**Hand-over: student robotics team 26897, seen at its practice field**

The team needs a robot for this season's FTC ball game. It drives, gathers perforated plastic balls from the floor and shoots them from a turret. They want one robot a year and need it early, because the drivers have to practise on it.

- **Size:** inside a 457.2 mm cube in every posture (league rule).
- **Mass:** under 17 kg, so that two students can lift it.
- **Balls:** 127 mm across, 75 g each. It carries three. It takes them in while driving at 1.5 m/s, wherever they meet the front in a path 380 mm wide.
- **Driving:** 2 m/s on foam tiles, and sideways without turning.
- **Shooting:** from 1.2 to 3 m. It aims itself over at least 160 degrees while the base stands still.
- **Knocks:** it will hit the field wall at full speed. The wall gives about 50 mm.
- **Duty:** indoors, one match of 2.5 minutes per charge.
- **Repair:** students change a wheel between matches with hand tools.
- **Stop:** one switch, reached from outside, cuts all drives.

Given parts and sizes:
- two league control hubs, 143 x 103 x 29.5 mm, with four motor outputs each; no others are allowed
- a 12 V, 3 Ah battery pack, 115 x 46 x 45 mm
- a number plate on each side, 165 x 63.5 mm

Money comes from sponsors and bake sales. It should be a middle-priced machine: sound bought parts where they matter, nothing for show.

We would build it in our own prototype shop, which has printers, machine tools, a router and a welding bench. Outside firms can supply cut sheet, castings, mouldings and extrusions, and the robotics dealers deliver in days.

---

## What the field asks

I size for the full 17 kg. Pulling away at 4 m/s² takes 17 × 4 = 68 N. A wall hit at 2.37 m/s, stopped in 50 mm, gives 17 × 2.37² / (2 × 0.05) = 955 N on average, possibly on one corner. Three balls weigh only 225 g. They are a problem of room, since three abreast need 381 mm.

## Eight motors, and a middle kept free for balls

The hubs drive eight motors: four for the wheels, one for the turret, two for the flywheel, and one left for both intake and lift. Hood and gate get servos.

| Choice | Taken | Weighed | Why it loses |
|---|---|---|---|
| Moving sideways | four mecanum wheels, 104 mm | four steered wheels | with motor steering they use all eight outputs |
| Wheel motors | lengthwise inside the side rails, with mitre gears | across the frame | the front pair's bodies would fill 2 × 110 = 220 of the 240 mm between the rails, where the balls come in |
| Storing balls | in line, up a curved half-pipe | abreast in a hopper | 381 mm does not fit between the rails |
| Flywheel motors | behind the hood, by chain | on the flywheel's shaft | turned sideways they reach 23 + 98 + 88 = 209 mm back; with the roller up the robot is 459 long |

The half-pipe has a groove of 68 mm radius and bends upward on a radius of 161. The balls wait one above another, the third on the floor inside the ramp's mouth.

## A roller that rides over the ball

Two arms carry the roller and float through 5 degrees. The sleeve's underside moves between 117.8 and 125.3 mm above the floor, so it always overlaps a 127 ball, by 1.7 mm at least. Wedge-shaped corner blocks push outlying balls inward, and wheels with slanted rollers carry them on to the middle.

The motor lies on the arms' pivot line, so the chain lengths do not change as the arms move. The 28:14 sprockets turn the roller at 435 × 28 / 14 = 870 rpm. Unloaded, the 46 mm sleeve then runs at 2.10 m/s. With two balls waiting the lift takes 0.40 N m of the motor's 1.83 at stall, and the sleeve slows to 2.10 × (1 − 0.40 / 1.83) = 1.64 m/s, less what the roller's own load takes. With 24 teeth on the motor's side it would be 1.41, too slow for a third ball at 1.5.

## Letting balls wait without stalling the lift

The same motor drives three lift shafts, which must keep turning while balls wait. Soft wheels with spokes 2 mm thick slip on a waiting ball and act as the clutch. I estimate 5 N of drag for each pair. The feed shaft turns at 1.5 times the others' speed, to part the balls. A servo swings a finger over the first ball, and the deck above takes the push.

## A flywheel that keeps its speed

Held at 4,500 rpm, the 72 mm wheels have a surface speed of 17 m/s. A ball rolling between wheel and fixed hood leaves at half that, 8.5 m/s. It takes about 4.5 J, spin included.

Wheels alone store about 14 J and would lose 18% of their speed. Two steel discs raise the store to about 25 J and cut the loss to about 9%, slip not counted.

The shaft is a 7 mm hexagon with a 0.4 kg rotor. Held only in the side cheeks, 193 mm apart, it would whirl near 6,500 rpm, too close to the motors' 6,000. Pedestals beside the rotor shorten the span to 99 mm. On rigid supports that gives about 17,700 rpm; printed ones will lower it, and their stiffness has to be worked out first.

## Torque, axis by axis

I rate each motor at a third of its stall torque.

| Axis | Needs | Has: rated / stall |
|---|---|---|
| Wheel | 68 × 0.052 / 4 = 0.88 N m, briefly | 0.61 / 1.83 |
| Lift, three balls waiting | 5 × 0.032 × (1 + 1 + 1.5) = 0.56 N m | 0.61 / 1.83 |
| Turret | 3 kg at 0.13 m, 20 rad/s²: 1.0 N m, and 0.5 for the cable reel | 3.6 / 10.7 |
| Hood | 0.3 kg at 0.13 m: 0.4 N m; the passing ball's drag is still to be added | 2.7 / 8.0 |
| Gate | three balls push with 15 N at most: 15 × 0.5 friction × 0.05 m = 0.38 N m | 0.67 / 2.0 |
| Flywheel | about 0.07 N m regains the loss in 0.15 s | 0.288 × (1 − 4,500 / 6,000) = 0.072 left at speed, less friction; the 0.15 s is to be tested |

The turret turns on a 200 mm ball turntable. Its 144-tooth gear meets a 32-tooth pinion at module 1.5. At stall the teeth carry 10.7 / 0.108 = 99 N.

## Making one robot

At one a year no tool pays for itself. I use stock channel with an 8 mm hole pattern, flat cutting and printing.

| Pieces | Material | Process, and what it asks |
|---|---|---|
| Rails, posts, uprights | bought aluminium channel | sawn; joints fall on the hole pattern |
| Tapped blocks, motor mounts | aluminium 6061 | milled; flat blocks, side holes tapped |
| Side plates, inner plates, arms | polycarbonate | routed; flat, rounded corners |
| Corner blocks, stays, towers, ramp, guide, hood, cheeks, pedestals, panels | PETG | filament printing; threaded inserts wherever M4 screws end in plastic |
| Turret gear and pinion | PA12 | printed flat |
| Shafts | stainless 303 hexagon | sawn, faced; most tapped in the ends |
| Pivot, spacers, pillars | aluminium 6061 | turned |
| Deck, shooter base, ball bridge | aluminium 5052 | laser; only the bridge is bent |
| Inertia discs | stainless 304 | laser, then bored true and broached |
| Slanted rollers; tyres and sleeve | acetal; rubber tube | turned; cut and stretched on |
| Number plates, lens | acrylic | laser |

Motors, servos, wheels, bearings, mitre gears, sprockets, chains and belts are bought.

## Leads across two moving joints

The intake motor's leads leave through a hollow pivot with an 11.5 mm bore, which passes their plugs. The turret's leads run as one 9 mm bundle to a trumpet-shaped guide on the deck. Seen from above, the free span changes from about 40 to 280 mm over the swing, and a spring reel draws the slack down behind the rear post.

## Building it and mending it

1. Join rails, cross channels and posts.
2. Build the lift shafts on the bench and lower them in between their plates; fit the rear guide.
3. Hang the intake between its towers and close the chains.
4. Lift the wheel motors in from below, then fit ramp, corner blocks and wheels.
5. Fit electrics and deck.
6. Build the shooter on the bench from its shaft outward and screw it to the turret gear.
7. Lay the leads, try both turret stops and fit the side plates.

A wheel comes off after six side-plate screws and one axle screw.

## Check against the brief

| Target | Verdict |
|---|---|
| 457.2 mm cube | not shown: 448 × 434 × 449 at rest, 455 × 434 × 456.4 at the worst, as drawn; 0.8 mm may not cover the tolerances, so the hood must stop lower |
| Under 17 kg | met on estimates of 12.7 to 14.6 kg; to be weighed |
| Three balls | room met, each under its own pair of wheels; the third rolls on the floor, so holding it in sharp reversing is to be tested |
| Intake at 1.5 m/s | to be tested, with the grip: the third ball meets the roller at 1.64 m/s at most, and the roller's own load may take 1.83 × (1 − 1.5 / 2.10) − 0.40 = 0.12 N m at the motor before that falls below 1.5 |
| 380 mm path | corner blocks span 424 mm; to be tested |
| 2 m/s, and sideways | 2.37 m/s unloaded; to be tested on tiles |
| 160 degrees | met: 180 |
| 1.2 to 3 m, aiming itself | camera on the turret, launch angle 38 to 63 degrees; to be tested |
| Wall hit | to be tested |
| One match per charge | charge met at a 15 A average: 15 × 2.5 / 60 = 0.63 Ah of the pack's 3 Ah; whether the 15 A fuse lasts is to be tested |
| Wheel change | hand tools suffice; time to be tested |
| Stop switch | met: on top of the left rear post, in the only feed to hubs and servos |
| Hubs, battery, number plates | met: two hubs, eight motors, the given pack, a 165 × 63.5 plate on each side |
| Middle price | not costed; parts and shop hours have to be added up |
| Needed early | not shown; the same hours have to be scheduled |

What stays open:

- **Height:** only 0.8 mm is spare with the hood at its highest, and the model has no stop for it yet. One must end its travel sooner, which gains about 1.8 mm a degree, and the finished robot must be measured.
- **Full-speed collecting:** above 2.1 m/s, or 1.6 with two balls aboard, the robot outruns its roller and pushes balls ahead. The roller's own load lowers both figures and has to be worked out; if it is too high for a third ball at 1.5 m/s, the lift wheels must be softer.
- **Arm lift:** three waiting balls put 0.56 N m of reaction on the arm. Its weight holds it down with an estimated 0.65. The drag of a pair has to be measured: above 5.4 N the motor passes its rating, above 5.8 the arm rises, and the spokes must be thinner.
- **Roller:** with the arm down the corner blocks meet a wall first, by about 1 mm. With it up, the roller leads by 7 mm; the blocks must come that far forward, or the arms be worked out for the hit.
- **Current:** the battery plug and the fuse carry 15 A each, while four stalled wheel motors ask for 37 A. The software must limit them. If it fails, a 20 A fuse would let the plug run 5 A over its rating, so the fuse is no larger than the plug; a match's 15 A average leaves it nothing to spare and long pushing may blow it. Pulling away alone takes 37 × 0.88 / 1.83 = 18 A, so the current over a whole match has to be worked out, then tested; if it is too high, the software's limit must come down.
- **Jams:** each hub covers about half of the window in its inner plate, so a ball stuck halfway is hard to reach. Unless reversing the lift proves to free it, the windows must be widened forward, clear of the hubs, which the rear posts keep from moving back far enough.

design.py (build123d, millimetres) builds the pieces and their assembly, and ends with product, the parts list, where each made piece names the folder of its shop programs. Its other words: bodies: what moves as one, the first standing still; joins: how the copies of a body hold; joints: a tree, each at 0 in the pose drawn; flexible: thin and springy; stops: copies that meet at the end of a range; couples: gears, screws, belts and cables; rolls: how it runs on the floor; cables: drawn only; order: each copy with the way it comes from, and how far; show: about six seconds of the product at work; along: threaded on before the wire is fixed; yearly: how many are made in a year; spec: the ratings, loads, sizes and flows of such a product; drives: what moves each axis; tools: tool points with their payload. Part 1 of 4:

FILE: design.py
"""FTC robot mecanum base, floating intake, ball lift and turret shooter.

z is up, the intake points to -y and the robot's left side is +x.
"""
import math
from collections import defaultdict
from contextlib import contextmanager
from functools import cache

from build123d import *


# ---- goBILDA pattern and fastenings
GRID = 8  # pitch of the M4 holes
BORE_PITCH = 24
BORE, METAL_SEAT, PLASTIC_SEAT = 14, 13.99, 13.95  # a flanged bearing, and its snug seats in the channels and in plastics
CHANNEL = 48
LOW_SIDE = 12  # flange of the low channel
WALL = 2.5
M4, M4_CLEAR = 4, 4.3
M3, M3_CLEAR = 3, 3.4
PRINT_CLEAR = 4.5  # M4 through plastic
INSERT_D, INSERT_L, INSERT_HOLE = 5, 6, 9  # M4 heat-set insert, and the depth of its hole
PILOT_22, PILOT_29, PILOT_35 = 1.7, 2.3, 2.8  # for thread-forming screws
WASHER_T = 0.8
HEX = 7
HEX_BOUGHT, HEX_PRINTED = 7.05, 7.25  # their bores, broached and printed
END_THREAD, SHAFT_LEAD_D = 11, 6.6  # M4 in a shaft's end, and where its 45 degree lead-in starts
TAP_DRILL, TAP_RUN_OUT = 3.3, 2.5  # M4
BEARING_W, BEARING_FLANGE_D, BEARING_FLANGE, BEARING_INNER = 5, 15.6, 1, 10.2
SPACER_D, SPACER_BORE, SPACER_EDGE = 10, 8.2, 0.2
COLLAR_D, COLLAR_L = 15, 8
SET_SCREW = 4  # its length
MOTOR_D, MOTOR_L, GEARBOX_L, CAN_D, CAP_D, CAP_L = 37, 110, 38, 36.4, 30, 18
MOTOR_SQUARE, MOTOR_SHAFT, MOTOR_COLLAR, MOTOR_THREAD = 16, 24, 3, 8
FAST_MOTOR_L, MOTOR_SOCKET = 88, 16.5
DRIVE_STALL, DRIVE_RPM, TURRET_STALL, TURRET_RPM, FLY_STALL, FLY_RPM = 1.83, 435, 2.38, 312, 0.144, 6000  # N m and rpm at 12 V
SERVO_STALL, SERVO_RPM = 2, 62
SERVO_L, SERVO_W, SERVO_EARS, SERVO_EAR_T = 40.4, 20, 54.5, 2.5  # standard servo
SERVO_AXIS, SERVO_UP, SERVO_DOWN, HORN_TOP, HORN_T, HORN_HOLES = 10.1, 10, 26.7, 16.5, 4, 14
SERVO_MID = SERVO_AXIS - SERVO_L / 2
SERVO_HOLES = [(SERVO_MID + a * 49.5 / 2, b * 5) for a in (-1, 1) for b in (-1, 1)]

# ---- chassis
WHEEL_D, WHEEL_W, WHEEL_X, WHEEL_Y = 104, 38, 190, 144
WHEEL_ROLLERS, WHEEL_ROLLER_D, WHEEL_ROLLER_L, WHEEL_CORE_D = 11, 17, 38, 58
AXLE_Z = WHEEL_D / 2
AXLE_END = 200  # inside the wheel's hub
RAIL_X, RAIL_FRONT, RAIL_REAR = 144, -184, 200
RAIL_IN, RAIL_OUT, RAIL_TOP = RAIL_X - CHANNEL / 2, RAIL_X + CHANNEL / 2, AXLE_Z + CHANNEL / 2
CROSS_Y = (80, 176)
BLOCK, END_BLOCK_T, MOTOR_BLOCK_T = 42.8, 12, 8  # tapped blocks inside the channels
BLOCK_THREAD, END_BLOCK_SLOT, MOTOR_BLOCK_BORE = 7, (35, 20), 12
HEAD_BORE, HEAD_DEPTH = 7.5, 4.4  # counterbore for an M4 cap screw
MOTOR_BLOCK_Y = WHEEL_Y - BORE_PITCH
MOTOR_SETBACK = 2  # a wheel motor's block is so much thicker, and its shaft ends 2 short of the axle's corners
MITRE_TEETH, MITRE_MODULE, MITRE_FACE, MITRE_BACK, MITRE_SCREW = 24, 1, 5.5, 20, 17
REAR_POST_Y, REAR_POST_TOP = 144, 212
FRONT_POST_Y = 24
DECK_Z, DECK_T = REAR_POST_TOP + CHANNEL, 3
TOP_RAIL_L = 144
PLATE_X, PLATE_T = 212, 3  # inner face of a side plate
PLATE_END, PLATE_BOTTOM, PLATE_TOP, PLATE_KNEE, PLATE_NOSE = 205, 26, 229, -41, 72
PLATE_SCREW_Y = 200.5
STANDOFFS = [(GRID, AXLE_Z - 2 * GRID), (REAR_POST_Y - GRID, REAR_POST_TOP - GRID)]
STANDOFF_D, STANDOFF_L = 7, PLATE_X - RAIL_OUT
WEDGE_FRONT, WEDGE_INNER, WEDGE_TIP = -245, 86, -181  # front corner block: its corner meets a wall before the roller does
TONGUE, TONGUE_L, TONGUE_CORE, WHEEL_ROOM = 42.6, 21, (22, 17), 2.5  # the blocks' plugs in the rail ends
STAY_X, STAY_T, STAY_W, STAY_SCREW_X, STAY_FOOT = 176, 6, 20, 190, 6

# ---- intake
CHAIN_PITCH, CHAIN_ROLLER, CHAIN_PLATE = 8, 5, 7.1  # ISO 606 05B
SMALL_TEETH, LARGE_TEETH, SPROCKET_L, SPROCKET_T = 14, 28, 12, 2.8
INTAKE_LINKS, TRANSFER_LINKS, SHOOTER_LINKS = 52, 34, 64
BELT_PITCH, BELT_W, PULLEY_L = 3, 9, 12  # HTD 3M
PULLEY_TEETH, FEED_TEETH = 24, 16  # the feed runs faster, and so parts each ball from the next
FRONT_BELT, FEED_BELT = 71, 64  # teeth
PIVOT = (-136, 232)  # y, z of the arms' pivot and of the intake motor
ARM_ANGLE, MIDDLE_ANGLE, FRONT_ANGLE, FEED_ANGLE = 228, -53, 198, 62  # from shaft to shaft, up from +y
ARM_LIFT = 5
ARM_T, ARM_HEAD, ARM_NOSE, ARM_TAIL = 5, (-19, 0, 35), 16, (28, 0, 8)
ARM_X = RAIL_IN - ARM_T  # inner face of an arm and of an inner plate
BEAM, BEAM_L, BEAM_AHEAD, BEAM_HOLES, BEAM_THREAD = 8, 168, 30, 18, 12.5
BEAM_TIE_X, BEAM_TIE_EYE = -68, 3  # ties the motor's leads to the lower beam
MOUNT_X, RING_X, MOUNT_R, MOUNT_THREAD = 52, 28, 23, 7.5
COUPLER_L = 22
VECTOR_W, VECTOR_BODY_D, VECTOR_EDGE = 24, 45, 3
VECTOR_ROLLERS, VECTOR_ROLLER_D, VECTOR_ROLLER_L, PIN_D, PIN_L = 6, 11, 17, 2.5, 24
VECTOR_CIRCLE, TYRE_L, TYRE_WALL, TYRE_GRIP = 18, 15, 2, 0.5  # each roller is a rubber tube stretched on an acetal core
SLEEVE_D, SLEEVE_L, SLEEVE_WALL, SLEEVE_GRIP = 46, 124, 3, 1
CORE_HOLES, CORE_HOLE_D, CORE_HOLE_R = 4, 12, 12  # lighten the sleeve's core
BAND_D, BAND_W = 48, 18
TRANSFER_D, TRANSFER_W, TRANSFER_GAP = 64, 28, 30
# The transfer wheels are the clutch. Their thin spokes buckle at about 1 N each, so a pair presses and drags on a waiting ball with 5 N at most:
# 0.40 N m at the motor with two balls aboard and 0.56 with three (it is rated 0.61), against the 0.65 N m with which the arm's weight holds it down.
SOFT_SPOKES, SOFT_WALL, SOFT_HUB_R, SOFT_SWEEP = 8, 2, 8, 40  # spokes and rim are equally thick
TOWER_IN, TOWER_OUT, TOWER_FRONT, TOWER_REAR, TOWER_TOP = 150, 167, -163, -86, 249
FOOT_FRONT, FOOT_REAR, FOOT_IN, FOOT_T = -182, -135, 123, 16
PAD_T, FLUTE_DEPTH, FLUTE_PITCH, FLUTE_W, FLUTE_L = 12, 8, 22, 15, 116
BUTTRESS_H = 84  # the two middle ribs run out to the foot's inner edge
TOWER_SCREWS = [(-16, -160), (-16, -128), (16, -152), (16, -128)]  # outward from the rail's middle, y: a driver passes up between axle and gears
POCKET_T, POCKET_FRONT, POCKET_REAR, POCKET_TOP, POCKET_NOTCH = 8, -192, -147, 208, 14
SIGN_L, SIGN_W, SIGN_T, SIGN_RECESS = 165, 63.5, 2, 1.5  # FTC robot sign, 6.5 x 2.5 in
PIVOT_D, PIVOT_BORE, PIVOT_SPIGOT, PIVOT_JOURNAL, PIVOT_PLAY, PIVOT_LEAD = 17, 11.5, 15, 10, 1, 0.3
PIVOT_WINDOW, PIVOT_WINDOW_Z, PIVOT_WINDOW_ANGLE = (22, 11), 14, 45  # the motor's leads pass with their plugs on: bullets of 4.5, JST PH of 10.8 over corners
CIRCLIP_GROOVE, CIRCLIP_SLOT = 13.4, 1.1  # for the DIN 471 14 x 1 ring that keeps the right arm on the pivot
CIRCLIP_T, CIRCLIP_B, CIRCLIP_LUG, CIRCLIP_LUG_W, CIRCLIP_GAP, CIRCLIP_HOLE = 1, 2.1, 3.5, 3.4, 3.3, 1.7
INNER_TOP, INNER_TAB = 242, -96
INNER_WINDOW, INNER_WINDOW_D = (-44, 146), 54
INNER_BOLTS = [(y, AXLE_Z + k * 2 * GRID) for y in (-80, -16) for k in (-1, 1)]

# ---- ball way, for balls of 127 mm
BEND = (-142, 231)  # y, z of the centre about which the way turns upward
BEND_R, GROOVE_R, RAMP_W, RAMP_FLOOR, RAMP_CORNER = 161, 68, 160, 5, 72
RAMP_MOUTH, RAMP_Z, RAMP_LIP, RAMP_RIM, RAMP_TOE, RAMP_EDGE, RAMP_ANGLE = -176, 4, -112, 60, 14, 1, 47
RAMP_SCREWS = [(-56, 84), (-24, 96)]
GUIDE_SCREWS = [(GRID, 124), (5 * GRID, 172)]
PILLAR_D, PILLAR_L = 8, ARM_X - RAMP_W / 2
# The gate swings in over the first ball, close under the deck, which takes the push. Three balls then wait at y, z = (20, 197), (-50, 93) and (-174, 64):
# each under its own pair of wheels, and the last within the ramp's mouth, 44 behind the roller.
GATE_R, GATE_ANGLE = 88, 65  # its pivot from the upright part of the way, beside the track of the ball
GATE_L, GATE_T, GATE_HUB, GATE_TIP, GATE_SINK, GATE_PLAY, GATE_SWING = 50, 8, 12, 5, 2, 0.5, 60

# ---- turret: its own x runs along the flywheel's shaft and it shoots toward its own -y
TURRET_Y, TURRET_YAW, TURRET_SWING = 23, -32, 90
RING_D, RING_SPLIT, RING_BORE, RING_T, RING_STEP = 200, 175, 146, 8, 2  # 8 in turntable bearing
RING_OUTER_HOLES, RING_INNER_HOLES = 94, 80  # radii
RING_Z = DECK_Z + DECK_T
GEAR_MODULE, GEAR_TEETH, PINION_TEETH, BACKLASH = 1.5, 144, 32, 0.3
GEAR_Z, GEAR_T, GEAR_WEB, GEAR_HUB_D, PINION_T = RING_Z + RING_T + RING_STEP, 9, 5.5, 174, 11
PINION_Y = TURRET_Y + GEAR_MODULE * (GEAR_TEETH + PINION_TEETH) / 2
GEAR_POCKET, GEAR_POCKET_SPAN = 10, 64  # in the hub, between its screws
CLAMP_D, CLAMP_T, CLAMP_SLIT, CLAMP_SCREW, CLAMP_SEAT = 34, 6, 1, 13.5, 4  # the pinion's clamping hub
GUARD_R, GUARD_H, GUARD_WALL, GUARD_EARS, GUARD_REACH = 29, 24, 2, 33, 104  # cover over the pinion and its mesh
THROAT_D = 142
DECK_EDGE, DECK_REAR, DECK_WINDOW, DECK_WINDOW_D = RAIL_IN + LOW_SIDE + 2, 162, (96, 84), 40  # from the turret's axis
DECK_SCREWS = [(s * (RAIL_IN + GRID), y) for s, y in ((-1, 24), (-1, 64), (1, 24), (1, 112))]
BASE_Z, BASE_T, BASE_FRONT, BASE_REAR = 291, 3, -134, 124
BASE_TOP = BASE_Z + BASE_T
CHEEK_X, CHEEK_T, CHEEK_TOP, CHEEK_REAR, CHEEK_RECESS = 88, 10, 342, 120, 4
CHEEK_OUT = CHEEK_X + CHEEK_T
CHEEK_SCREWS = (-112, -50, 62)  # y
GUSSET_Y, GUSSET_T, GUSSET, GUSSET_SCREWS = 100, 12, (24, 44), (2, 18)  # behind each upright: its reach and height, and its screws from the cheek
FRONT_WALL_W, FRONT_WALL_T, FRONT_WALL_FEET = 200, 6, [(-70, -126), (70, -126)]
FRONT_WALL_SLOT, FRONT_WALL_SLOT_X = (7, 2), 88  # a small recess near each end
GRID_PLATE, GRID_PLATE_T = (17, 5), 2.5  # holes along and across
CAMERA, CAMERA_Z, CAMERA_HOLES, CAMERA_SINK, CAMERA_THREAD = (72, 48, 17), 318, (64, 32), 2.4, 7  # Limelight 3A
USB_Z, USB_SOCKET, USB_PLUG = 5, (4, 9, 3.4), (26, 12, 6.5)  # USB-C
FLY = (-90, 327)  # y, z of the flywheel's shaft
FLY_D, FLY_W, FLY_SHAFT_L, DISC_D, DISC_T = 72, 32, 274, 68, 3
FLY_BOLTS = [(k * MOTOR_SQUARE / 2, k * MOTOR_SQUARE / 2) for k in (-1, 1)]  # clamp discs and wheels into one rotor
PEDESTAL_X, PEDESTAL_T, PEDESTAL_R, PEDESTAL_FOOT, PEDESTAL_SCREWS = 48, 6, 12, (14, 40, 11), 28  # bearings beside the rotor put its whirling speed over 12000 rpm
FLY_MOTOR_ANGLE = 18.5
UPRIGHT_TOP, UPRIGHT_BOLTS = 44, (-11 * GRID, -7 * GRID)  # from the motor's axis
POST_Y, POST_Z, POST_HOLES = 30, 322, 12  # square beam beside the outlet
HOOD_R, HOOD_D, HOOD_WALL, HOOD_SLOT = 90, 147, 4, 76
HOOD_START, HOOD_END, HOOD_LEAN = 12, 39.3, 31  # up from +y about the flywheel; lean of the outlet ring
HOOD_RANGE = [-21, 4]  # launch angle 63 to 38; the rim rises to 456.4, of 457.2 allowed
HOOD_PAD_X, HOOD_PADS, HOOD_ARM_T = 78, (25, 34), 6
HOOD_WINDOWS = [(26, 25, [(-21, -6), (24, -7), (-2, 9)]), (39, 54, [(-12, -11), (14, -4), (9, 6), (-7, 6)])]  # angles up the bend and round the tube; corners
SECTOR_TEETH, SECTOR_SPAN, HOOD_PINION_TEETH, HOOD_PINION_ANGLE = 80, range(-4, 4), 20, -12
BRIDGE_W, BRIDGE_T, BRIDGE_R, BRIDGE_TOP, BRIDGE_BEND = 24, 2, 155.5, 21, 2  # fixed strip behind the ball
BRIDGE_FOOT, BRIDGE_SCREWS = 104, [(-6, 96), (6, 96)]
BRIDGE_HOLES, BRIDGE_HOLE_D = [(k * 7, angle) for k in (-1, 0, 1) for angle in (19, 16)], 3  # across, and up about the flywheel
FLAG_R, FLAG_ANGLE, FLAG, FLAG_SCREWS, MAGNET = 170, 130, (14, 20, 20), 11, (6, 3)
SENSOR, SENSOR_ANGLE, SENSOR_SCREWS = (10, 30, 5), 60, 22

# ---- electrics
HUB, HUB_HOLES, HUB_LUG, HUB_Y, HUB_Z = (143, 103, 29.5), (128, 88), 6, 26, 148  # REV Control and Expansion Hub
HUB_PORTS, HUB_EDGE, HUB_BOARD_Z = (-30, -10, 10, 30), 45, 18
HUB_MOTOR_X, HUB_ENCODER_X, HUB_XT30_X, HUB_BUS_X, HUB_USB_X, HUB_SENSOR_X = 64, 52, 46, 30, -30, -64  # sockets
HUB_SERVO_X, HUB_LAMP = [4 * k - 10 for k in range(6)], (-56, -30)  # servo headers and status lamp
PANEL, PANEL_T, PANEL_SINK = (146, 120), 7, 2.4
PANEL_BOLTS = [(-10, -44), (-10, 44), (5 * GRID, -48), (5 * GRID, 48)]  # y, and z from the hub's middle
MODULE, MODULE_Y, MODULE_Z = (78, 52, 21), 10, 140
BATTERY, BATTERY_Y = (115, 46, 45), 128
CRADLE_L, CRADLE_T, CRADLE_RIM, STRAP_W, STRAP_T = 96, 4, 12, 20, 1.2
CRADLE_SCREWS = [(s * 6 * GRID, y) for s in (-1, 1) for y in (CROSS_Y[0] + 2 * GRID, CROSS_Y[1] - 2 * GRID)]
FUSE, FUSE_AT = (28, 12, 26), (99, CROSS_Y[1] - GRID)  # beside the battery's way out
BOX, BOX_X, BOX_Y, BOX_WALL, BOX_FOOT = (35, 28, 35), 6.5, -12, 2, 4  # on a rear post: outward and forward of its middle
LENS, LENS_Z = (28, 13, 2), 21
BOARD, BOARD_HOLES, BOARD_HOLE_D, BOARD_Z, BOARD_BACK, BOARD_PLUG = (29, 26, 1.6), [(-10, -8), (10, -8)], 2.4, 18.5, 9, -5
GROMMET_D, GROMMET_BORE, GROMMET_LIP, GROMMET_SLIT = 18, 10, 1.2, 0.4
CONNECTOR, LAMP_PLUG = (10, 7, 20), (-165, 90, 227)  # XT30 pair in the lamp's lead
BATTERY_PLUG = (84, BATTERY_Y, RAIL_TOP + CRADLE_T + BATTERY[2] / 2)  # and in the battery's
TIE_W, TIE_T, TIE_EYE, TIE_X = 4.8, 1.2, 6.5, 44  # cable ties on the flywheel motors
SWITCH_CUT = (19.2, 13)  # snap-in rocker switch

# ---- the turret's leads: one sleeved bundle spans from the turret's rear left corner to a fairlead on the deck's, and a reel draws the slack down below it
BUNDLE_D, BUNDLE_BEND = 9, 27
CLIP_W, CLIP_T, CLIP_REACH = 10, 1.5, 11  # P-clips at its two ends
CLIP_DROP, DECK_CLIP = 5 * GRID, (94, 148)  # the turret's clip below the flywheel motor, and x, y of the one under the deck
FAIRLEAD, FAIRLEAD_H, FAIRLEAD_BORE, FAIRLEAD_LIP, FAIRLEAD_FOOT, FAIRLEAD_SCREWS = (148, 176), 39, 14, 22, 22, 33
FAIRLEAD_HOLE, FAIRLEAD_LUG, FAIRLEAD_BUSH = 20, 24, 6  # its bush lines the deck's hole
REEL, REEL_D, REEL_T, BIGHT_LOWEST = (RAIL_X - GRID, RAIL_REAR - 2 * GRID), 30, 9, 122

X, Y, Z = Vector(1, 0, 0), Vector(0, 1, 0), Vector(0, 0, 1)
UP = (Align.CENTER, Align.CENTER, Align.MIN)
DOWN = (Align.CENTER, Align.CENTER, Align.MAX)


# ======================================================================== geometry that several pieces share
def polar(r, angle, centre=(0, 0)):
    return centre[0] + r * math.cos(math.radians(angle)), centre[1] + r * math.sin(math.radians(angle))


def minus(p, origin):
    return p[0] - origin[0], p[1] - origin[1]


def square(side):
    return [(a * side / 2, b * side / 2) for a in (-1, 1) for b in (-1, 1)]


def corners(size):
    return [(a * size[0] / 2, b * size[1] / 2) for a in (-1, 1) for b in (-1, 1)]


def tangent_angle(a, b):
    """Direction from the centres to the right-hand tangent of two circles (x, y, r)."""
    return math.degrees(math.atan2(b[1] - a[1], b[0] - a[0]) - math.acos((a[2] - b[2]) / math.dist(a[:2], b[:2])))


def hull(*circles):
    """The face that a band round these circles (x, y, r), listed anticlockwise, encloses."""
    edges = []
    for before, this, after in zip(circles[-1:] + circles[:-1], circles, circles[1:] + circles[:1]):
        come, go = tangent_angle(before, this), tangent_angle(this, after)
        edges.append(Edge.make_three_point_arc(*(polar(this[2], a, this) for a in (come, come + (go - come) % 360 / 2, go))))
        edges.append(Edge.make_line(polar(this[2], go, this), polar(after[2], go, after)))
    return Face(Wire(edges))


def hexagon(across_flats):
    """A shaft's section, with a flat toward +x."""
    return Face(Wire.make_polygon([polar(across_flats / math.sqrt(3), 30 + 60 * k) for k in range(6)]))


def involute(module, teeth, r, backlash):
    """Half the angle that a 20 degree tooth takes up at the radius r."""
    pitch, roll = module * teeth / 2, lambda a: math.tan(a) - a
    base = pitch * math.cos(math.radians(20))
    return math.degrees((math.pi * module / 2 - backlash / 2) / (2 * pitch) + roll(math.radians(20)) - roll(math.acos(base / max(r, base))))


def gear_face(teeth, span=None):
    """A spur gear with a tooth on +x; with a span, the sector that holds those teeth."""
    pitch = GEAR_MODULE * teeth / 2
    radii = (pitch - 1.25 * GEAR_MODULE, pitch, pitch + GEAR_MODULE)
    edges, last = [], (0, 0) if span else None
    for k in span or range(teeth):
        rise, fall = ([polar(r, k * 360 / teeth + way * involute(GEAR_MODULE, teeth, r, BACKLASH)) for r in radii] for way in (-1, 1))
        edges += [Edge.make_line(last, rise[0])] if last else []
        edges += [Edge.make_three_point_arc(*rise), Edge.make_line(rise[2], fall[2]), Edge.make_three_point_arc(*fall[::-1])]
        last = fall[0]
    return Face(Wire([*edges, Edge.make_line(last, edges[0] @ 0)]))


def mesh_angle(gear_angle, gear_teeth, direction, pinion_teeth):
    """How a pinion that lies in this direction from a gear stands when the two mesh."""
    return direction + 180 - (180 - (direction - gear_angle) * gear_teeth) % 360 / pinion_teeth


def sprocket_r(teeth):
    return CHAIN_PITCH / 2 / math.sin(math.pi / teeth)


def pulley_r(teeth):
    return teeth * BELT_PITCH / math.tau


class Loop:
    """A chain or belt round two wheels, the first at the origin and the second on +x. phase: a tooth gap of the first."""

    def __init__(self, n1, n2, count, phase, chain=True):
        self.n1, self.n2, self.count, self.pitch = n1, n2, count, CHAIN_PITCH if chain else BELT_PITCH
        self.r1, self.r2 = map(sprocket_r if chain else pulley_r, (n1, n2))
        self.centres = count * self.pitch / 2
        for _ in range(20):
            lean = math.asin((self.r1 - self.r2) / self.centres)
            self.centres = (count - (n1 + n2) / 2 - (n1 - n2) * lean / math.pi) * self.pitch / 2 / math.cos(lean)
        self.top = 90 - math.degrees(lean)
        self.run = self.centres * math.sin(math.radians(self.top)) / self.pitch
        self.start = (self.top - phase) * n1 / 360 % 1
        self.far_phase = self.top - (self.start - self.run) % 1 * 360 / n2  # a tooth gap of the second wheel

    def point(self, k, out=0):
        """Where link or tooth k lies, and so far outside the pitch line."""
        s, wrap, far = (k + self.start) % self.count, self.top * self.n2 / 180, (self.centres, 0)
        if s < self.run:
            return polar(s * self.pitch, self.top - 90, polar(self.r1 + out, self.top))
        if s < self.run + wrap:
            return polar(self.r2 + out, self.top - (s - self.run) * 360 / self.n2, far)
        if s < 2 * self.run + wrap:
            return polar((s - self.run - wrap) * self.pitch, 270 - self.top, polar(self.r2 + out, -self.top, far))
        return polar(self.r1 + out, -self.top - (s - 2 * self.run - wrap) * 360 / self.n1)


INTAKE_CHAIN = Loop(LARGE_TEETH, SMALL_TEETH, INTAKE_LINKS, -ARM_ANGLE)
TRANSFER_CHAIN = Loop(SMALL_TEETH, SMALL_TEETH, TRANSFER_LINKS, -MIDDLE_ANGLE)
SHOOTER_CHAIN = Loop(SMALL_TEETH, SMALL_TEETH, SHOOTER_LINKS, -FLY_MOTOR_ANGLE)
MIDDLE_PHASE = MIDDLE_ANGLE + TRANSFER_CHAIN.far_phase
FRONT_LOOP = Loop(PULLEY_TEETH, PULLEY_TEETH, FRONT_BELT, MIDDLE_PHASE - FRONT_ANGLE, chain=False)
FEED_LOOP = Loop(PULLEY_TEETH, FEED_TEETH, FEED_BELT, MIDDLE_PHASE - FEED_ANGLE, chain=False)
ROLLER = polar(INTAKE_CHAIN.centres, ARM_ANGLE, PIVOT)  # y, z of each shaft
MIDDLE = polar(TRANSFER_CHAIN.centres, MIDDLE_ANGLE, PIVOT)
FRONT = polar(FRONT_LOOP.centres, FRONT_ANGLE, MIDDLE)
FEED = polar(FEED_LOOP.centres, FEED_ANGLE, MIDDLE)
FLY_MOTOR = polar(SHOOTER_CHAIN.centres, FLY_MOTOR_ANGLE, FLY)
HOOD_PINION = polar(GEAR_MODULE * (SECTOR_TEETH + HOOD_PINION_TEETH) / 2, HOOD_PINION_ANGLE, FLY)
ARM_CIRCLES = (ARM_HEAD, (*minus(ROLLER, PIVOT), ARM_NOSE), ARM_TAIL)
BEAMS = [(-BEAM_AHEAD, k * 2 * GRID) for k in (-1, 1)]  # from the pivot
SHAFT_END = RAIL_IN + BEARING_FLANGE  # outer face of a bearing in an arm or an inner plate
OUTER_WHEELS = SHAFT_END + SPROCKET_L + 4  # where the overhung part of the intake roller starts
SHAFTS = {  # x of both ends
    "Axle": (RAIL_IN - BEARING_FLANGE, AXLE_END),
    "Intake shaft": (-OUTER_WHEELS - 2 * VECTOR_W - BAND_W, OUTER_WHEELS + 2 * VECTOR_W + BAND_W),
    "Jackshaft": (MOUNT_X - MOTOR_BLOCK_T / 2 + MOTOR_SHAFT + 1, TOWER_IN - BEARING_FLANGE + BEARING_W),
    "Front shaft": (-SHAFT_END - PULLEY_L, SHAFT_END),
    "Middle shaft": (-SHAFT_END - 2 * PULLEY_L, SHAFT_END + 2 * SPROCKET_L),
    "Feed shaft": (-SHAFT_END - 2 * PULLEY_L, SHAFT_END),
    "Flywheel shaft": (-FLY_SHAFT_L / 2, FLY_SHAFT_L / 2),
}
PLAIN_SHAFTS = ("Flywheel shaft",)  # held by set screws; the others have tapped ends
CHANNELS = {  # both ends, from a bore; depth of the sides
    "Side rail": (RAIL_FRONT, RAIL_REAR, CHANNEL),
    "Cross channel": (-RAIL_IN, RAIL_IN, CHANNEL),
    "Rear post": (-BORE_PITCH, REAR_POST_TOP - RAIL_TOP - BORE_PITCH, CHANNEL),
    "Front post": (-BORE_PITCH, DECK_Z - AXLE_Z, LOW_SIDE),
    "Top rail": (-BORE_PITCH, TOP_RAIL_L - BORE_PITCH, LOW_SIDE),
    "Upright": (-4 * BORE_PITCH, UPRIGHT_TOP, LOW_SIDE),
}
FLAG_AT, SENSOR_AT = polar(FLAG_R, FLAG_ANGLE), polar(FLAG_R, SENSOR_ANGLE)
STOP_ANGLE = 90  # of the stop screw on the fixed ring


# ======================================================================== frame
def stations(start, end, step, margin):
    return [k * step for k in range(math.ceil((start + margin) / step), math.floor((end - margin) / step) + 1)]


def pattern(start, end):
    """The goBILDA pattern on a 48 mm face: its M4 holes and its bores."""
    holes = [(x, k * GRID) for x in stations(start, end, GRID, GRID / 2) for k in ((-2, -1, 1, 2) if x % BORE_PITCH else (-2, 2))]
    return holes, [(x, 0) for x in stations(start, end, BORE_PITCH, BORE_PITCH / 2)]


def pattern_face(start, end):
    holes, bores = pattern(start, end)
    with BuildSketch() as face:
        with Locations(holes):
            Circle(M4_CLEAR / 2)
        with Locations(bores):
            Circle(METAL_SEAT / 2)
    return face.sketch


@cache
def make_channel(name):
    """U-channel along x, its back on z = 0."""
    start, end, depth = CHANNELS[name]
    with BuildPart() as channel:
        with BuildSketch(Plane.YZ.offset(start)):
            Rectangle(CHANNEL, depth, align=(Align.CENTER, Align.MIN))
            with Locations((0, WALL)):
                Rectangle(CHANNEL - 2 * WALL, depth, align=(Align.CENTER, Align.MIN), mode=Mode.SUBTRACT)
        extrude(amount=end - start)
        with BuildSketch():
            add(pattern_face(start, end))
        extrude(amount=WALL, mode=Mode.SUBTRACT)
        with BuildSketch(Plane.XZ.shift_origin((0, 0, CHANNEL / 2 if depth == CHANNEL else GRID))):
            if depth == CHANNEL:
                add(pattern_face(start, end))
            else:
                with Locations([(x, 0) for x in stations(start, end, GRID, GRID / 2)]):
                    Circle(M4_CLEAR / 2)
        extrude(amount=CHANNEL / 2, both=True, mode=Mode.SUBTRACT)
    return channel.part


def facing(point, way, x=None):
    """A place at this point whose z runs along way."""
    return Plane(origin=point, z_dir=way, x_dir=x).location if x is not None else Plane(origin=point, z_dir=way).location


END_BLOCK_SIDES = [((s * BLOCK / 2, k * GRID, -GRID), s * X) for s in (-1, 1) for k in (-1, 1)]
MOTOR_BLOCK_SIDES = [((s * BLOCK / 2, k * 2 * GRID, -MOTOR_BLOCK_T / 2), s * X) for s in (-1, 1) for k in (-1, 1)]
MOUNT_SIDES = [((BEAM / 2 - BEAM_AHEAD, z, -MOTOR_BLOCK_T / 2), -X) for _, z in BEAMS]


def tapped(places, depth):
    """Cuts blind M4 holes, each with its drilled run-out."""
    with Locations([facing(*place) for place in places]):
        Cylinder(M4 / 2, depth, align=DOWN, mode=Mode.SUBTRACT)
        Cylinder(TAP_DRILL / 2, depth + TAP_RUN_OUT, align=DOWN, mode=Mode.SUBTRACT)


def insert_holes(places):
    with Locations([facing(*place) for place in places]):
        Cylinder(INSERT_D / 2, INSERT_HOLE, align=DOWN, mode=Mode.SUBTRACT)


def motor_face(depth=HEAD_DEPTH):
    """Cuts the bore and the four counterbored holes of a goBILDA motor face, down from z = 0."""
    Hole(MOTOR_BLOCK_BORE / 2)
    with Locations(square(MOTOR_SQUARE)):
        CounterBoreHole(M4_CLEAR / 2, HEAD_BORE / 2, depth)


@cache
def make_end_block():
    with BuildPart() as block:
        with BuildSketch():
            RectangleRounded(BLOCK, BLOCK, 2)
            SlotOverall(*END_BLOCK_SLOT, rotation=90, mode=Mode.SUBTRACT)
            with Locations(square(4 * GRID)):
                Circle(M4 / 2, mode=Mode.SUBTRACT)
        extrude(amount=-END_BLOCK_T)
        tapped(END_BLOCK_SIDES, BLOCK_THREAD)
    return block.part


@cache
def make_motor_block():
    with BuildPart() as block:
        with BuildSketch():
            RectangleRounded(BLOCK, BLOCK, 2)
        extrude(amount=-MOTOR_BLOCK_T - MOTOR_SETBACK)
        motor_face(HEAD_DEPTH + MOTOR_SETBACK)
        tapped(MOTOR_BLOCK_SIDES, BLOCK_THREAD)
    return block.part


PLATE_HOLES = [(s * PLATE_SCREW_Y, AXLE_Z + k * 2 * GRID) for s in (-1, 1) for k in (-1, 1)] + STANDOFFS


@cache
def make_side_plate():
    with BuildPart() as plate:
        with BuildSketch() as outline:
            Polygon((-PLATE_END, PLATE_BOTTOM), (PLATE_END, PLATE_BOTTOM), (PLATE_END, PLATE_TOP), (PLATE_KNEE, PLATE_TOP), (-PLATE_END, PLATE_NOSE), align=None)
            fillet(outline.vertices(), 3)
            with Locations(PLATE_HOLES):
                Circle(PRINT_CLEAR / 2, mode=Mode.SUBTRACT)
        extrude(amount=PLATE_T)
    return plate.part


@cache
def make_standoff():
    with BuildPart() as standoff:
        Cylinder(STANDOFF_D / 2, STANDOFF_L, align=UP)
        chamfer(standoff.edges().filter_by(GeomType.CIRCLE), SPACER_EDGE)
        tapped([((0, 0, 0), -Z), ((0, 0, STANDOFF_L), Z)], END_THREAD)
    return standoff.part


BLOCK_OUT = PLATE_X - RAIL_X
FRONT_BLOCK_INSERTS = [((s * TONGUE / 2, 2 * GRID, k * 2 * GRID), s * X) for s in (-1, 1) for k in (-1, 1)] + [((BLOCK_OUT, -PLATE_SCREW_Y - RAIL_FRONT, k * 2 * GRID), X) for k in (-1, 1)]
REAR_BLOCK_INSERTS = [((x, y, k * 2 * GRID), X) for x, y in ((TONGUE / 2, -2 * GRID), (BLOCK_OUT, PLATE_SCREW_Y - RAIL_REAR)) for k in (-1, 1)]
STAY_INSERTS = {k: ((STAY_SCREW_X - RAIL_X, PLATE_SCREW_Y - RAIL_REAR, k * CHANNEL / 2), k * Z) for k in (-1, 1)}
REEL_INSERT = ((REEL[0] - RAIL_X, REEL[1] - RAIL_REAR, TONGUE / 2), Z)
STAY_FOOT_L = 2 * (PLATE_END - PLATE_SCREW_Y)


@cache
def make_front_block():
    """A wedge that sheds balls toward the ramp. Turned over, it serves the other side."""
    side, inner = CHANNEL / 2 + 0.5, WEDGE_INNER - RAIL_X
    with BuildPart() as block:
        with BuildSketch() as plan:
            Polygon((BLOCK_OUT, WEDGE_FRONT - RAIL_FRONT), (BLOCK_OUT, 0), (-side, 0), (-side, 1.5 * GRID), (inner, 1.5 * GRID), (inner, WEDGE_TIP - RAIL_FRONT), align=None)
            fillet([plan.vertices().sort_by(Axis.Y)[0], plan.vertices().group_by(Axis.X)[0].sort_by(Axis.Y)[0]], 3)
        extrude(amount=CHANNEL / 2, both=True)
        chamfer(block.edges().filter_by(Plane.XY), 1)
        with Locations(facing((side, -WHEEL_Y - RAIL_FRONT, 0), X)):
            Cylinder(WHEEL_D / 2 + WHEEL_ROOM, BLOCK_OUT, align=UP, mode=Mode.SUBTRACT)
        with BuildSketch(Plane.XZ):
            RectangleRounded(TONGUE, TONGUE, 2)
        extrude(amount=-TONGUE_L)
        chamfer(block.edges().group_by(Axis.Y)[-1].filter_by(Axis.X), 1.5)  # a lead-in, which also clears the tower's screw
        with BuildSketch():
            RectangleRounded(*TONGUE_CORE, 3, align=(Align.CENTER, Align.MIN))
        extrude(amount=CHANNEL, both=True, mode=Mode.SUBTRACT)
        insert_holes(FRONT_BLOCK_INSERTS)
    return block.part


@cache
def make_rear_block():
    side, back, narrow = CHANNEL / 2 + 0.5, PLATE_END - RAIL_REAR, 4
    with BuildPart() as block:
        with BuildSketch():
            Polygon((-CHANNEL / 2, 0), (side, 0), (side, -6), (BLOCK_OUT, -6), (BLOCK_OUT, back), (-CHANNEL / 2, back), align=None)
        extrude(amount=CHANNEL / 2, both=True)
        chamfer(block.edges().group_by(Axis.Y)[-1], 1)
        with Locations(facing((side, WHEEL_Y - RAIL_REAR, 0), X)):
            Cylinder(WHEEL_D / 2 + WHEEL_ROOM, BLOCK_OUT, align=UP, mode=Mode.SUBTRACT)
        with BuildSketch(Plane.XZ), Locations((narrow / 2, 0)):  # narrower, to pass the cross channel's screw heads
            RectangleRounded(TONGUE - narrow, TONGUE, 1.5)
        extrude(amount=TONGUE_L)
        insert_holes([*REAR_BLOCK_INSERTS, *STAY_INSERTS.values(), REEL_INSERT])
    return block.part


@cache
def make_stay(side):
    """Braces the upper standoff from the rear block; its origin is the eye."""
    foot = minus((PLATE_SCREW_Y, RAIL_TOP), STANDOFFS[1])
    with BuildPart() as stay:
        with BuildSketch(Plane.YZ):
            add(hull((0, 0, STAY_W / 2), (foot[0] + (STAY_FOOT_L - STAY_W) / 2 - 0.5, foot[1] + 18, STAY_W / 2)))
            Circle(STAY_W / 2 + 6)
            with Locations(foot):
                Rectangle(STAY_FOOT_L, 18, align=(Align.CENTER, Align.MIN))
            Circle(STANDOFF_D / 2 + 0.15, mode=Mode.SUBTRACT)
        extrude(amount=side * STAY_T)
        with BuildSketch(Plane.XY.offset(foot[1])):
            with Locations((side * 10, foot[0])):
                Rectangle(20, STAY_FOOT_L)
            with Locations((side * (STAY_SCREW_X - STAY_X), foot[0])):
                Circle(PRINT_CLEAR / 2, mode=Mode.SUBTRACT)
        extrude(amount=STAY_FOOT)
    return stay.part


# ======================================================================== shafts and spacers
def shaft_length(name):
    return SHAFTS[name][1] - SHAFTS[name][0]


@cache
def make_shaft(name):
    length, lead = shaft_length(name), SHAFT_LEAD_D / 2
    with BuildPart() as shaft:
        with BuildSketch():
            add(hexagon(HEX), rotation=90)
        extrude(amount=length)
        with BuildSketch(Plane.XZ):  # a lead-in on both ends
            Polygon((0, 0), (lead, 0), (lead + 1, 1), (lead + 1, length - 1), (lead, length), (0, length), align=None)
        revolve(mode=Mode.INTERSECT)
        if name not in PLAIN_SHAFTS:
            tapped([((0, 0, 0), -Z), ((0, 0, length), Z)], END_THREAD)
    return shaft.part


@cache
def make_spacer(length, d=SPACER_D, bore=SPACER_BORE):
    with BuildPart() as spacer:
        Cylinder(d / 2, length, align=UP)
        chamfer(spacer.edges().filter_by(GeomType.CIRCLE), SPACER_EDGE)
        Hole(bore / 2)
    return spacer.part


BEAM_SPACER = (ARM_X - BEAM_L / 2, SPACER_D, M4_CLEAR)
PILLAR = (PILLAR_L, PILLAR_D, M4_CLEAR)


# ======================================================================== intake
@cache
def make_intake_arm():
    """Its origin is the pivot."""
    with BuildPart() as arm:
        with BuildSketch():
            add(hull(*ARM_CIRCLES))
            with Locations((0, 0), minus(ROLLER, PIVOT)):
                Circle(PLASTIC_SEAT / 2, mode=Mode.SUBTRACT)
            with Locations(BEAMS):
                Circle(PRINT_CLEAR / 2, mode=Mode.SUBTRACT)
        extrude(amount=ARM_T)
    return arm.part


def arm_edge(along, lift=0, off=0):
    """A point on the arm's lower edge, so far rearward of where the edge passes the pivot."""
    normal = tangent_angle(ARM_CIRCLES[1], ARM_TAIL)
    reach = ARM_TAIL[2] + ARM_TAIL[0] * math.cos(math.radians(normal))
    return polar(along, normal + 90 - lift, polar(reach + off, normal - lift, PIVOT))


INNER_HOLES = INNER_BOLTS + RAMP_SCREWS + [(y, HUB_Z + z) for y, z in PANEL_BOLTS if y < 0]


@cache
def make_inner_plate():
    """Carries the three transfer shafts. Its sloping edge stops the intake arm at both ends of its float."""
    rear, bottom = FRONT_POST_Y - CHANNEL / 2 - 0.5, AXLE_Z - CHANNEL / 2
    with BuildPart() as plate:
        with BuildSketch() as outline:
            Polygon((rear, bottom), (rear, INNER_TOP), (INNER_TAB + 4, INNER_TOP), arm_edge(30, ARM_LIFT), arm_edge(10, ARM_LIFT), arm_edge(0, 0, 4), arm_edge(-20, 0, 4),
                    arm_edge(-35), arm_edge(-90), (FRONT[0] - 10, FRONT[1] - 18), (INNER_TAB, RAIL_TOP + 4), (INNER_TAB, bottom), align=None)
            fillet(outline.vertices(), 4)
            with Locations(FRONT, MIDDLE, FEED):
                Circle(PLASTIC_SEAT / 2, mode=Mode.SUBTRACT)
            with Locations(INNER_WINDOW):
                Circle(INNER_WINDOW_D / 2, mode=Mode.SUBTRACT)
            with Locations(INNER_HOLES):
                Circle(PRINT_CLEAR / 2, mode=Mode.SUBTRACT)
        extrude(amount=ARM_T)
    return plate.part


def beam_stations(count):
    return [(k - (count - 1) / 2) * GRID for k in range(count)]


BEAM_ENDS = [(s * BEAM_L / 2 * X, s * X) for s in (-1, 1)]
POST_DRILLINGS = [(x * X + way * BEAM / 2, way) for k, x in enumerate(beam_stations(POST_HOLES)) for way in [Y if k < 2 else Z]]  # the lowest two take its bolts


@cache
def make_intake_beam():
    with BuildPart() as beam:
        Box(BEAM_L, BEAM, BEAM)
        with Locations([(x, 0, BEAM / 2) for x in beam_stations(BEAM_HOLES)]):
            Hole(M4_CLEAR / 2)
        tapped(BEAM_ENDS, BEAM_THREAD)
    return beam.part


@cache
def make_outlet_post():
    with BuildPart() as beam:
        Box(POST_HOLES * GRID, BEAM, BEAM)
        with Locations([facing(*place) for place in POST_DRILLINGS]):
            Hole(M4_CLEAR / 2)
    return beam.part


RING_SEAT = MOTOR_D + 0.2


@cache
def make_motor_mount(ring):
    """Hangs the intake motor behind the beams: by its face, or as a ring round its gearbox."""
    with BuildPart() as mount:
        with BuildSketch() as outline:
            Circle(MOUNT_R)
            Rectangle(BEAM_AHEAD - BEAM / 2, 2 * MOUNT_R, align=(Align.MAX, Align.CENTER))
            fillet(outline.vertices().group_by(Axis.X)[0], 2)
        extrude(amount=-MOTOR_BLOCK_T)
        if ring:
            Hole(RING_SEAT / 2)
        else:
            motor_face()
        tapped(MOUNT_SIDES, MOUNT_THREAD)
    return mount.part


PIVOT_SHOULDER = TOWER_IN - RAIL_IN - PIVOT_PLAY
PIVOT_STEPS = [(BORE, -PIVOT_SPIGOT, 0), (PIVOT_D, 0, PIVOT_SHOULDER), (BORE - 0.2, PIVOT_SHOULDER, PIVOT_SHOULDER + PIVOT_JOURNAL)]  # diameter, from, to
PIVOT_GROOVE = PIVOT_SHOULDER + ARM_T + 2 * PIVOT_PLAY


@cache
def make_pivot():
    """A hollow pin, pressed into the right tower; the arm turns between its shoulder and a circlip, and the motor's wires run through it."""
    with BuildPart() as pivot:
        for d, start, end in PIVOT_STEPS:
            with Locations((0, 0, start)):
                Cylinder(d / 2, end - start, align=UP)
        rims = pivot.edges().filter_by(GeomType.CIRCLE).group_by(Axis.Z)
        chamfer(rims[0] + rims[-1], PIVOT_LEAD)
        with BuildSketch(Plane.XY.offset(PIVOT_GROOVE)):
            Circle(PIVOT_D / 2)
            Circle(CIRCLIP_GROOVE / 2, mode=Mode.SUBTRACT)
        extrude(amount=CIRCLIP_SLOT, mode=Mode.SUBTRACT)
        Hole(PIVOT_BORE / 2)
        with BuildSketch(facing((0, 0, PIVOT_WINDOW_Z), X, Z)):
            SlotOverall(*PIVOT_WINDOW)
        extrude(amount=PIVOT_D, mode=Mode.SUBTRACT)
    return pivot.part


TOWER_MID = (TOWER_FRONT + TOWER_REAR) / 2
TOWER_H = TOWER_TOP - RAIL_TOP


def tower_inserts(side):
    return [((side * x, y - PIVOT[0], 0), -Z) for x, y in TOWER_SCREWS]


@cache
def make_tower(side):
    """Carries the intake's pivot and the number plate. Its origin lies on the rail's top, below the pivot."""
    def slab(x0, x1, y0, y1, z0, z1, mode=Mode.ADD):
        with Locations((side * ((x0 + x1) / 2 - RAIL_X), (y0 + y1) / 2 - PIVOT[0], z0)):
            Box(x1 - x0, y1 - y0, z1 - z0, align=UP, mode=mode)

    with BuildPart() as tower:
        slab(TOWER_IN, TOWER_OUT, TOWER_FRONT, TOWER_REAR, 0, TOWER_H)
        chamfer(tower.edges().group_by(Axis.Z)[-1], 1)
        slab(FOOT_IN, TOWER_IN, FOOT_FRONT, FOOT_REAR, 0, FOOT_T)
        slab(FOOT_IN, TOWER_IN, FOOT_REAR, TOWER_REAR, 0, PAD_T)
        slab(TOWER_OUT - SIGN_RECESS, TOWER_OUT, TOWER_MID - SIGN_W / 2 - 0.5, TOWER_MID + SIGN_W / 2 + 0.5, (TOWER_H - SIGN_L) / 2 - 0.5, (TOWER_H + SIGN_L) / 2 + 0.5, Mode.SUBTRACT)
        with BuildSketch(Plane.YZ.offset(side * (TOWER_IN - RAIL_X))):  # flutes between the ribs
            with Locations([(TOWER_MID - PIVOT[0] + k * FLUTE_PITCH, 80) for k in ((-1, 0, 1) if side > 0 else (0, 1))]):
                SlotOverall(FLUTE_L, FLUTE_W, rotation=90)
        extrude(amount=side * FLUTE_DEPTH, mode=Mode.SUBTRACT)
        with BuildSketch(*[Plane.XZ.offset(PIVOT[0] - TOWER_MID + k * FLUTE_PITCH / 2) for k in (-1, 1)]):
            Polygon(*[(side * (x - RAIL_X), z) for x, z in ((FOOT_IN, PAD_T), (TOWER_IN, PAD_T), (TOWER_IN, BUTTRESS_H), (FOOT_IN, FOOT_T))][::side], align=None)
        extrude(amount=(FLUTE_PITCH - FLUTE_W) / 2 - 0.5, both=True)
        if side < 0:  # an open pocket with a thumb notch
            top, mid = POCKET_TOP - RAIL_TOP, (POCKET_FRONT + POCKET_REAR) / 2
            slab(TOWER_IN - POCKET_T, TOWER_IN, POCKET_FRONT, POCKET_REAR, 0, top)
            slab(TOWER_IN - POCKET_T + 2.5, TOWER_IN - 2.5, POCKET_FRONT + 3, POCKET_REAR - 3, top - 90, top, Mode.SUBTRACT)
            with Locations(facing((RAIL_X - TOWER_IN, mid - PIVOT[0] - 3, top + 4), -X)):
                Cylinder(POCKET_NOTCH, 3, align=DOWN, mode=Mode.SUBTRACT)
        with Locations(facing((side * (TOWER_IN - RAIL_X), 0, PIVOT[1] - RAIL_TOP), -side * X)):
            Cylinder(PLASTIC_SEAT / 2, TOWER_OUT - TOWER_IN, align=DOWN, mode=Mode.SUBTRACT)
        insert_holes(tower_inserts(side))
    return tower.part


@cache
def make_number_plate():
    with BuildPart() as plate:
        with BuildSketch():
            RectangleRounded(SIGN_L, SIGN_W, 1)
        extrude(amount=SIGN_T)
    return plate.part


def roller_places(count, radius, hand):
    """The rollers of a mecanum wheel about z; each place has its z along the roller and its x outward."""
    return [Rot(0, 0, k * 360 / count) * Pos(radius, 0, 0) * Rot(45 * hand, 0, 0) for k in range(count)]


def roller_end(wheel_d, d, length):
    """The radius at a roller's end that keeps the wheel's outline round."""
    return round(wheel_d / 2 - math.hypot((wheel_d - d) / 2, length / 2 * math.sqrt(0.5)), 1)


@cache
def make_barrel(wheel_d, d, length, bore):
    end = roller_end(wheel_d, d, length)
    with BuildPart() as roller:
        with BuildSketch(Plane.XZ):
            with BuildLine():
                ThreePointArc((end, -length / 2), (d / 2, 0), (end, length / 2))
                Polyline((end, length / 2), (bore / 2, length / 2), (bore / 2, -length / 2), (end, -length / 2))
            make_face()
        revolve()
    return roller.part


VECTOR_CORE = (VECTOR_ROLLER_L, VECTOR_ROLLER_D - 2 * TYRE_WALL + TYRE_GRIP, PIN_D + 0.15)
PIN_SEAT = PIN_D - 0.02


@cache
def make_vector_body(hand):
    places = roller_places(VECTOR_ROLLERS, VECTOR_CIRCLE, hand)
    with BuildPart() as body:
        Cylinder(VECTOR_BODY_D / 2, VECTOR_W)
        chamfer(body.edges().filter_by(GeomType.CIRCLE), VECTOR_EDGE)
        with BuildSketch(*places), Locations((VECTOR_ROLLER_D / 2, 0)):
            SlotCenterToCenter(VECTOR_ROLLER_D, VECTOR_ROLLER_D + 1.2)
        extrude(amount=VECTOR_ROLLER_L / 2 + 0.3, both=True, mode=Mode.SUBTRACT)
        with Locations([place * Pos(0, 0, -PIN_L / 2) for place in places]):
            Cylinder(PIN_SEAT / 2, 1.5 * PIN_L, align=UP, mode=Mode.SUBTRACT)
        extrude(hexagon(HEX_PRINTED), VECTOR_W, both=True, mode=Mode.SUBTRACT)
    return body.part


CORE_D = SLEEVE_D - 2 * SLEEVE_WALL + SLEEVE_GRIP


@cache
def make_sleeve_core():
    with BuildPart() as core:
        Cylinder(CORE_D / 2, SLEEVE_L, align=UP)
        chamfer(core.edges().filter_by(GeomType.CIRCLE), 1)
        with BuildSketch():
            add(hexagon(HEX_PRINTED))
            with PolarLocations(CORE_HOLE_R, CORE_HOLES, 45):
                Circle(CORE_HOLE_D / 2)
        extrude(amount=SLEEVE_L, mode=Mode.SUBTRACT)
    return core.part


@cache
def make_sleeve(d, length, wall):
    """A length of rubber tube."""
    with BuildPart() as sleeve:
        Cylinder(d / 2, length, align=UP)
        Hole(d / 2 - wall)
    return sleeve.part


# ======================================================================== ball way (origin: the centre of the bend)
BEND_OUT = BEND_R + GROOVE_R + RAMP_FLOOR


def way_plane(angle):
    """The section across the way, so many degrees up from its lowest point; its y points to the bend's centre."""
    return Plane.XZ.rotated((angle, 0, 0))


def trough(plane):
    with BuildSketch(plane) as section:
        with Locations((0, -BEND_R)):
            outline = Rectangle(2 * (GROOVE_R + RAMP_FLOOR), BEND_OUT - BEND_R, align=(Align.CENTER, Align.MAX))
        fillet(outline.vertices().group_by(Axis.Y)[0], RAMP_CORNER)
    return section.sketch


def groove(plane):
    with BuildSketch(plane) as section, Locations((0, -BEND_R)):
        Circle(GROOVE_R)
    return section.sketch


def side_inserts(screws, half):
    return [((s * half, *minus(p, BEND)), s * X) for s in (-1, 1) for p in screws]


RAMP_INSERTS = side_inserts(RAMP_SCREWS, RAMP_W / 2)
GUIDE_INSERTS = side_inserts(GUIDE_SCREWS, RAMP_W / 2 + ARM_T - WALL)

@cache
def make_ramp():
    mouth, lip, sole = RAMP_MOUTH - BEND[0], RAMP_LIP - BEND[0], RAMP_Z - BEND[1]
    with BuildPart() as ramp:
        revolve(trough(way_plane(0)), Axis.X, RAMP_ANGLE)
        with BuildSketch(Plane.YZ) as scoop:  # square-sided, with rounded toes
            Polygon((mouth, sole), (lip + 10, sole), (lip + 25, -BEND_R - 2), (0, -BEND_R), (mouth, -BEND_R), align=None)
            fillet(scoop.vertices().sort_by_distance((mouth, sole))[0], RAMP_TOE)
        extrude(amount=RAMP_W / 2, both=True)
        with Locations([facing(*place) for place in RAMP_INSERTS]):
            Cylinder(7, 20, align=DOWN)
        for y, half, deep in ((lip + 8, GROOVE_R - 4, GROOVE_R - 6), (mouth - 1, RAMP_W / 2 - 2, 150)):  # the mouth flares
            with BuildSketch(Plane.XZ.offset(-y)), Locations((0, -BEND_R)):
                Ellipse(half, deep)
        loft(mode=Mode.SUBTRACT)
        revolve(groove(way_plane(-20)), Axis.X, RAMP_ANGLE + 25, mode=Mode.SUBTRACT)
        with BuildSketch(Plane.YZ):  # the rims fall toward the mouth
            with BuildLine():
                ThreePointArc((mouth, RAMP_RIM - BEND[1]), (lip - 10, -BEND_R - 5), polar(BEND_R - 1, -68))
                Polyline(polar(BEND_R - 1, -68), (mouth, -BEND_R + 20), (mouth, RAMP_RIM - BEND[1]))
            make_face()
        extrude(amount=RAMP_W, both=True, mode=Mode.SUBTRACT)
        split(bisect_by=Plane.XY.offset(sole + RAMP_EDGE), keep=Keep.TOP)
        extrude(ramp.faces().filter_by(Plane.XY).group_by(Axis.Z)[0], RAMP_EDGE)  # a blunt lip, which neither chips nor cuts
        insert_holes(RAMP_INSERTS)
    return ramp.part


WAY_Y, GATE_Z = BEND[0] + BEND_R, DECK_Z - GATE_PLAY - GATE_T
GATE_SERVO = Location((*polar(GATE_R, GATE_ANGLE, (0, WAY_Y)), GATE_Z - HORN_TOP), GATE_ANGLE - 90)  # its y points away from the ball


@cache
def make_rear_guide():
    """Takes the ball from the ramp up to the turret, and carries the gate's servo."""
    rise = DECK_Z - GATE_PLAY - BEND[1]
    servo = Plane(Pos(0, -BEND[0], -BEND[1]) * GATE_SERVO)
    with BuildPart() as guide:
        revolve(trough(way_plane(RAMP_ANGLE + 0.1)), Axis.X, 90 - RAMP_ANGLE - 0.1)
        extrude(trough(way_plane(90)), rise, dir=Z)
        with Locations([facing(*place) for place in GUIDE_INSERTS]):
            Cylinder(7, 24, align=DOWN)
        with BuildSketch(servo):
            with Locations((SERVO_MID, -8)):
                RectangleRounded(SERVO_EARS + 8, SERVO_W + 24, 3)
            with Locations((SERVO_MID, 0)):
                Rectangle(SERVO_L + 0.6, SERVO_W + 0.6, mode=Mode.SUBTRACT)
            with Locations(SERVO_HOLES):
                Circle(PILOT_35 / 2, mode=Mode.SUBTRACT)
        extrude(amount=-7)
        revolve(groove(way_plane(RAMP_ANGLE - 5)), Axis.X, 95 - RAMP_ANGLE, mode=Mode.SUBTRACT)
        extrude(groove(way_plane(90)), rise, dir=Z, mode=Mode.SUBTRACT)
        with BuildSketch(servo.offset(HORN_TOP - 1)):  # the gate's notch
            add(hull((0, 0, GATE_HUB + 1), *[(*polar(GATE_L, a - 90), GATE_TIP + 2) for a in (0, GATE_SWING / 2, GATE_SWING)]))
        extrude(amount=2 * GATE_T, mode=Mode.SUBTRACT)
        with BuildSketch(Plane.XZ.offset(-BEND_R)), Locations((-39, 2)):
            RectangleRounded(20, 38, 8)  # a window to watch the queue
        extrude(amount=-GROOVE_R - 2 * RAMP_FLOOR, mode=Mode.SUBTRACT)
        insert_holes(GUIDE_INSERTS)
    return guide.part


HORN_SCREWS = [(-HORN_HOLES / 2, 0), (HORN_HOLES / 2, 0)]


@cache
def make_gate():
    with BuildPart() as gate:
        with BuildSketch():
            add(hull((0, 0, GATE_HUB), (0, -GATE_L, GATE_TIP)))
        extrude(amount=GATE_T, dir=Z)
        with Locations([(*p, GATE_T) for p in HORN_SCREWS]):
            CounterBoreHole(M3_CLEAR / 2, 3, GATE_SINK)
    return gate.part


# ======================================================================== turret
RING_HOLES = [polar(RING_OUTER_HOLES, 45 * k) for k in range(8)]
RING_SCREWS = RING_HOLES[1::2]
GEAR_SCREWS = [polar(RING_INNER_HOLES, 45 + 90 * k) for k in range(4)]
SENSOR_HOLES = [polar(k * SENSOR_SCREWS / 2, SENSOR_ANGLE + 90, SENSOR_AT) for k in (-1, 1)]
FLAG_HOLES = [polar(k * FLAG_SCREWS / 2, FLAG_ANGLE + 90, FLAG_AT) for k in (-1, 1)]
GUARD_SCREWS = [(k * GUARD_EARS, 0) for k in (-1, 1)]  # from the pinion
FAIRLEAD_FEET = [(k * FAIRLEAD_SCREWS / 2, 0) for k in (-1, 1)]


@cache
def make_deck():
    """Its origin is the turret's axis."""
    edge, front, motor, fairlead = DECK_EDGE, -TURRET_Y, (0, PINION_Y - TURRET_Y), minus(FAIRLEAD, (0, TURRET_Y))
    lug = [(fairlead[0] + u * FAIRLEAD_LUG, fairlead[1] + v * FAIRLEAD_LUG) for u, v in ((1, -1), (1, 1), (-1, 1))]
    with BuildPart() as deck:
        with BuildSketch() as outline:
            Polygon((-edge, front), (edge, front), (edge, lug[0][1]), *lug, (lug[2][0] + DECK_REAR - lug[2][1], DECK_REAR), (-28, DECK_REAR), (-edge, 56), align=None)
            Circle(RING_D / 2 + 2)
            fillet(outline.vertices(), 6)
            Circle(THROAT_D / 2, mode=Mode.SUBTRACT)
            with Locations(DECK_WINDOW):
                Circle(DECK_WINDOW_D / 2, mode=Mode.SUBTRACT)
            with Locations(motor):
                Circle(BORE / 2 - 1, mode=Mode.SUBTRACT)
                with Locations(square(MOTOR_SQUARE) + GUARD_SCREWS):
                    Circle(M4_CLEAR / 2, mode=Mode.SUBTRACT)
            with Locations(fairlead):
                Circle(FAIRLEAD_HOLE / 2, mode=Mode.SUBTRACT)
                with Locations(FAIRLEAD_FEET):
                    Circle(M4_CLEAR / 2, mode=Mode.SUBTRACT)
            with Locations(RING_SCREWS + [(x, y - TURRET_Y) for x, y in (*DECK_SCREWS, minus(DECK_CLIP, (CLIP_REACH, 0)))]):
                Circle(M4_CLEAR / 2, mode=Mode.SUBTRACT)
            with Locations(SENSOR_HOLES):
                Circle(M3 / 2, mode=Mode.SUBTRACT)
        extrude(amount=DECK_T)
    return deck.part


@cache
def make_turret_gear():
    height = BASE_Z - GEAR_Z
    with BuildPart() as gear:
        extrude(gear_face(GEAR_TEETH), GEAR_T, dir=Z)
        with Locations((0, 0, GEAR_WEB)):  # dished between rim and hub
            Cylinder(GEAR_MODULE * (GEAR_TEETH / 2 - 4), GEAR_T, align=UP, mode=Mode.SUBTRACT)
        Cylinder(GEAR_HUB_D / 2, height, align=UP)
        Hole(THROAT_D / 2)
        with Locations((0, FLY[0], height)):  # relief under the flywheel
            Box(HOOD_SLOT, FLY_D, 10, mode=Mode.SUBTRACT)
        with Locations(GEAR_SCREWS):
            Hole(PRINT_CLEAR / 2)
        with BuildSketch(Plane.XY.offset(3)):
            with BuildLine(mode=Mode.PRIVATE):
                arc = CenterArc((0, 0), (GEAR_HUB_D + THROAT_D) / 4, -GEAR_POCKET_SPAN / 2, GEAR_POCKET_SPAN)
            with PolarLocations(0, 3, angular_range=270):
                SlotArc(arc, GEAR_POCKET)
        extrude(amount=height, mode=Mode.SUBTRACT)
        with BuildSketch():  # the stop screw's head runs in this groove
            with BuildLine(mode=Mode.PRIVATE):
                arc = CenterArc((0, 0), RING_OUTER_HOLES, STOP_ANGLE - TURRET_SWING + 0.3, 2 * TURRET_SWING - 0.6)
            SlotArc(arc, 8)
        extrude(amount=3, mode=Mode.SUBTRACT)
    return gear.part
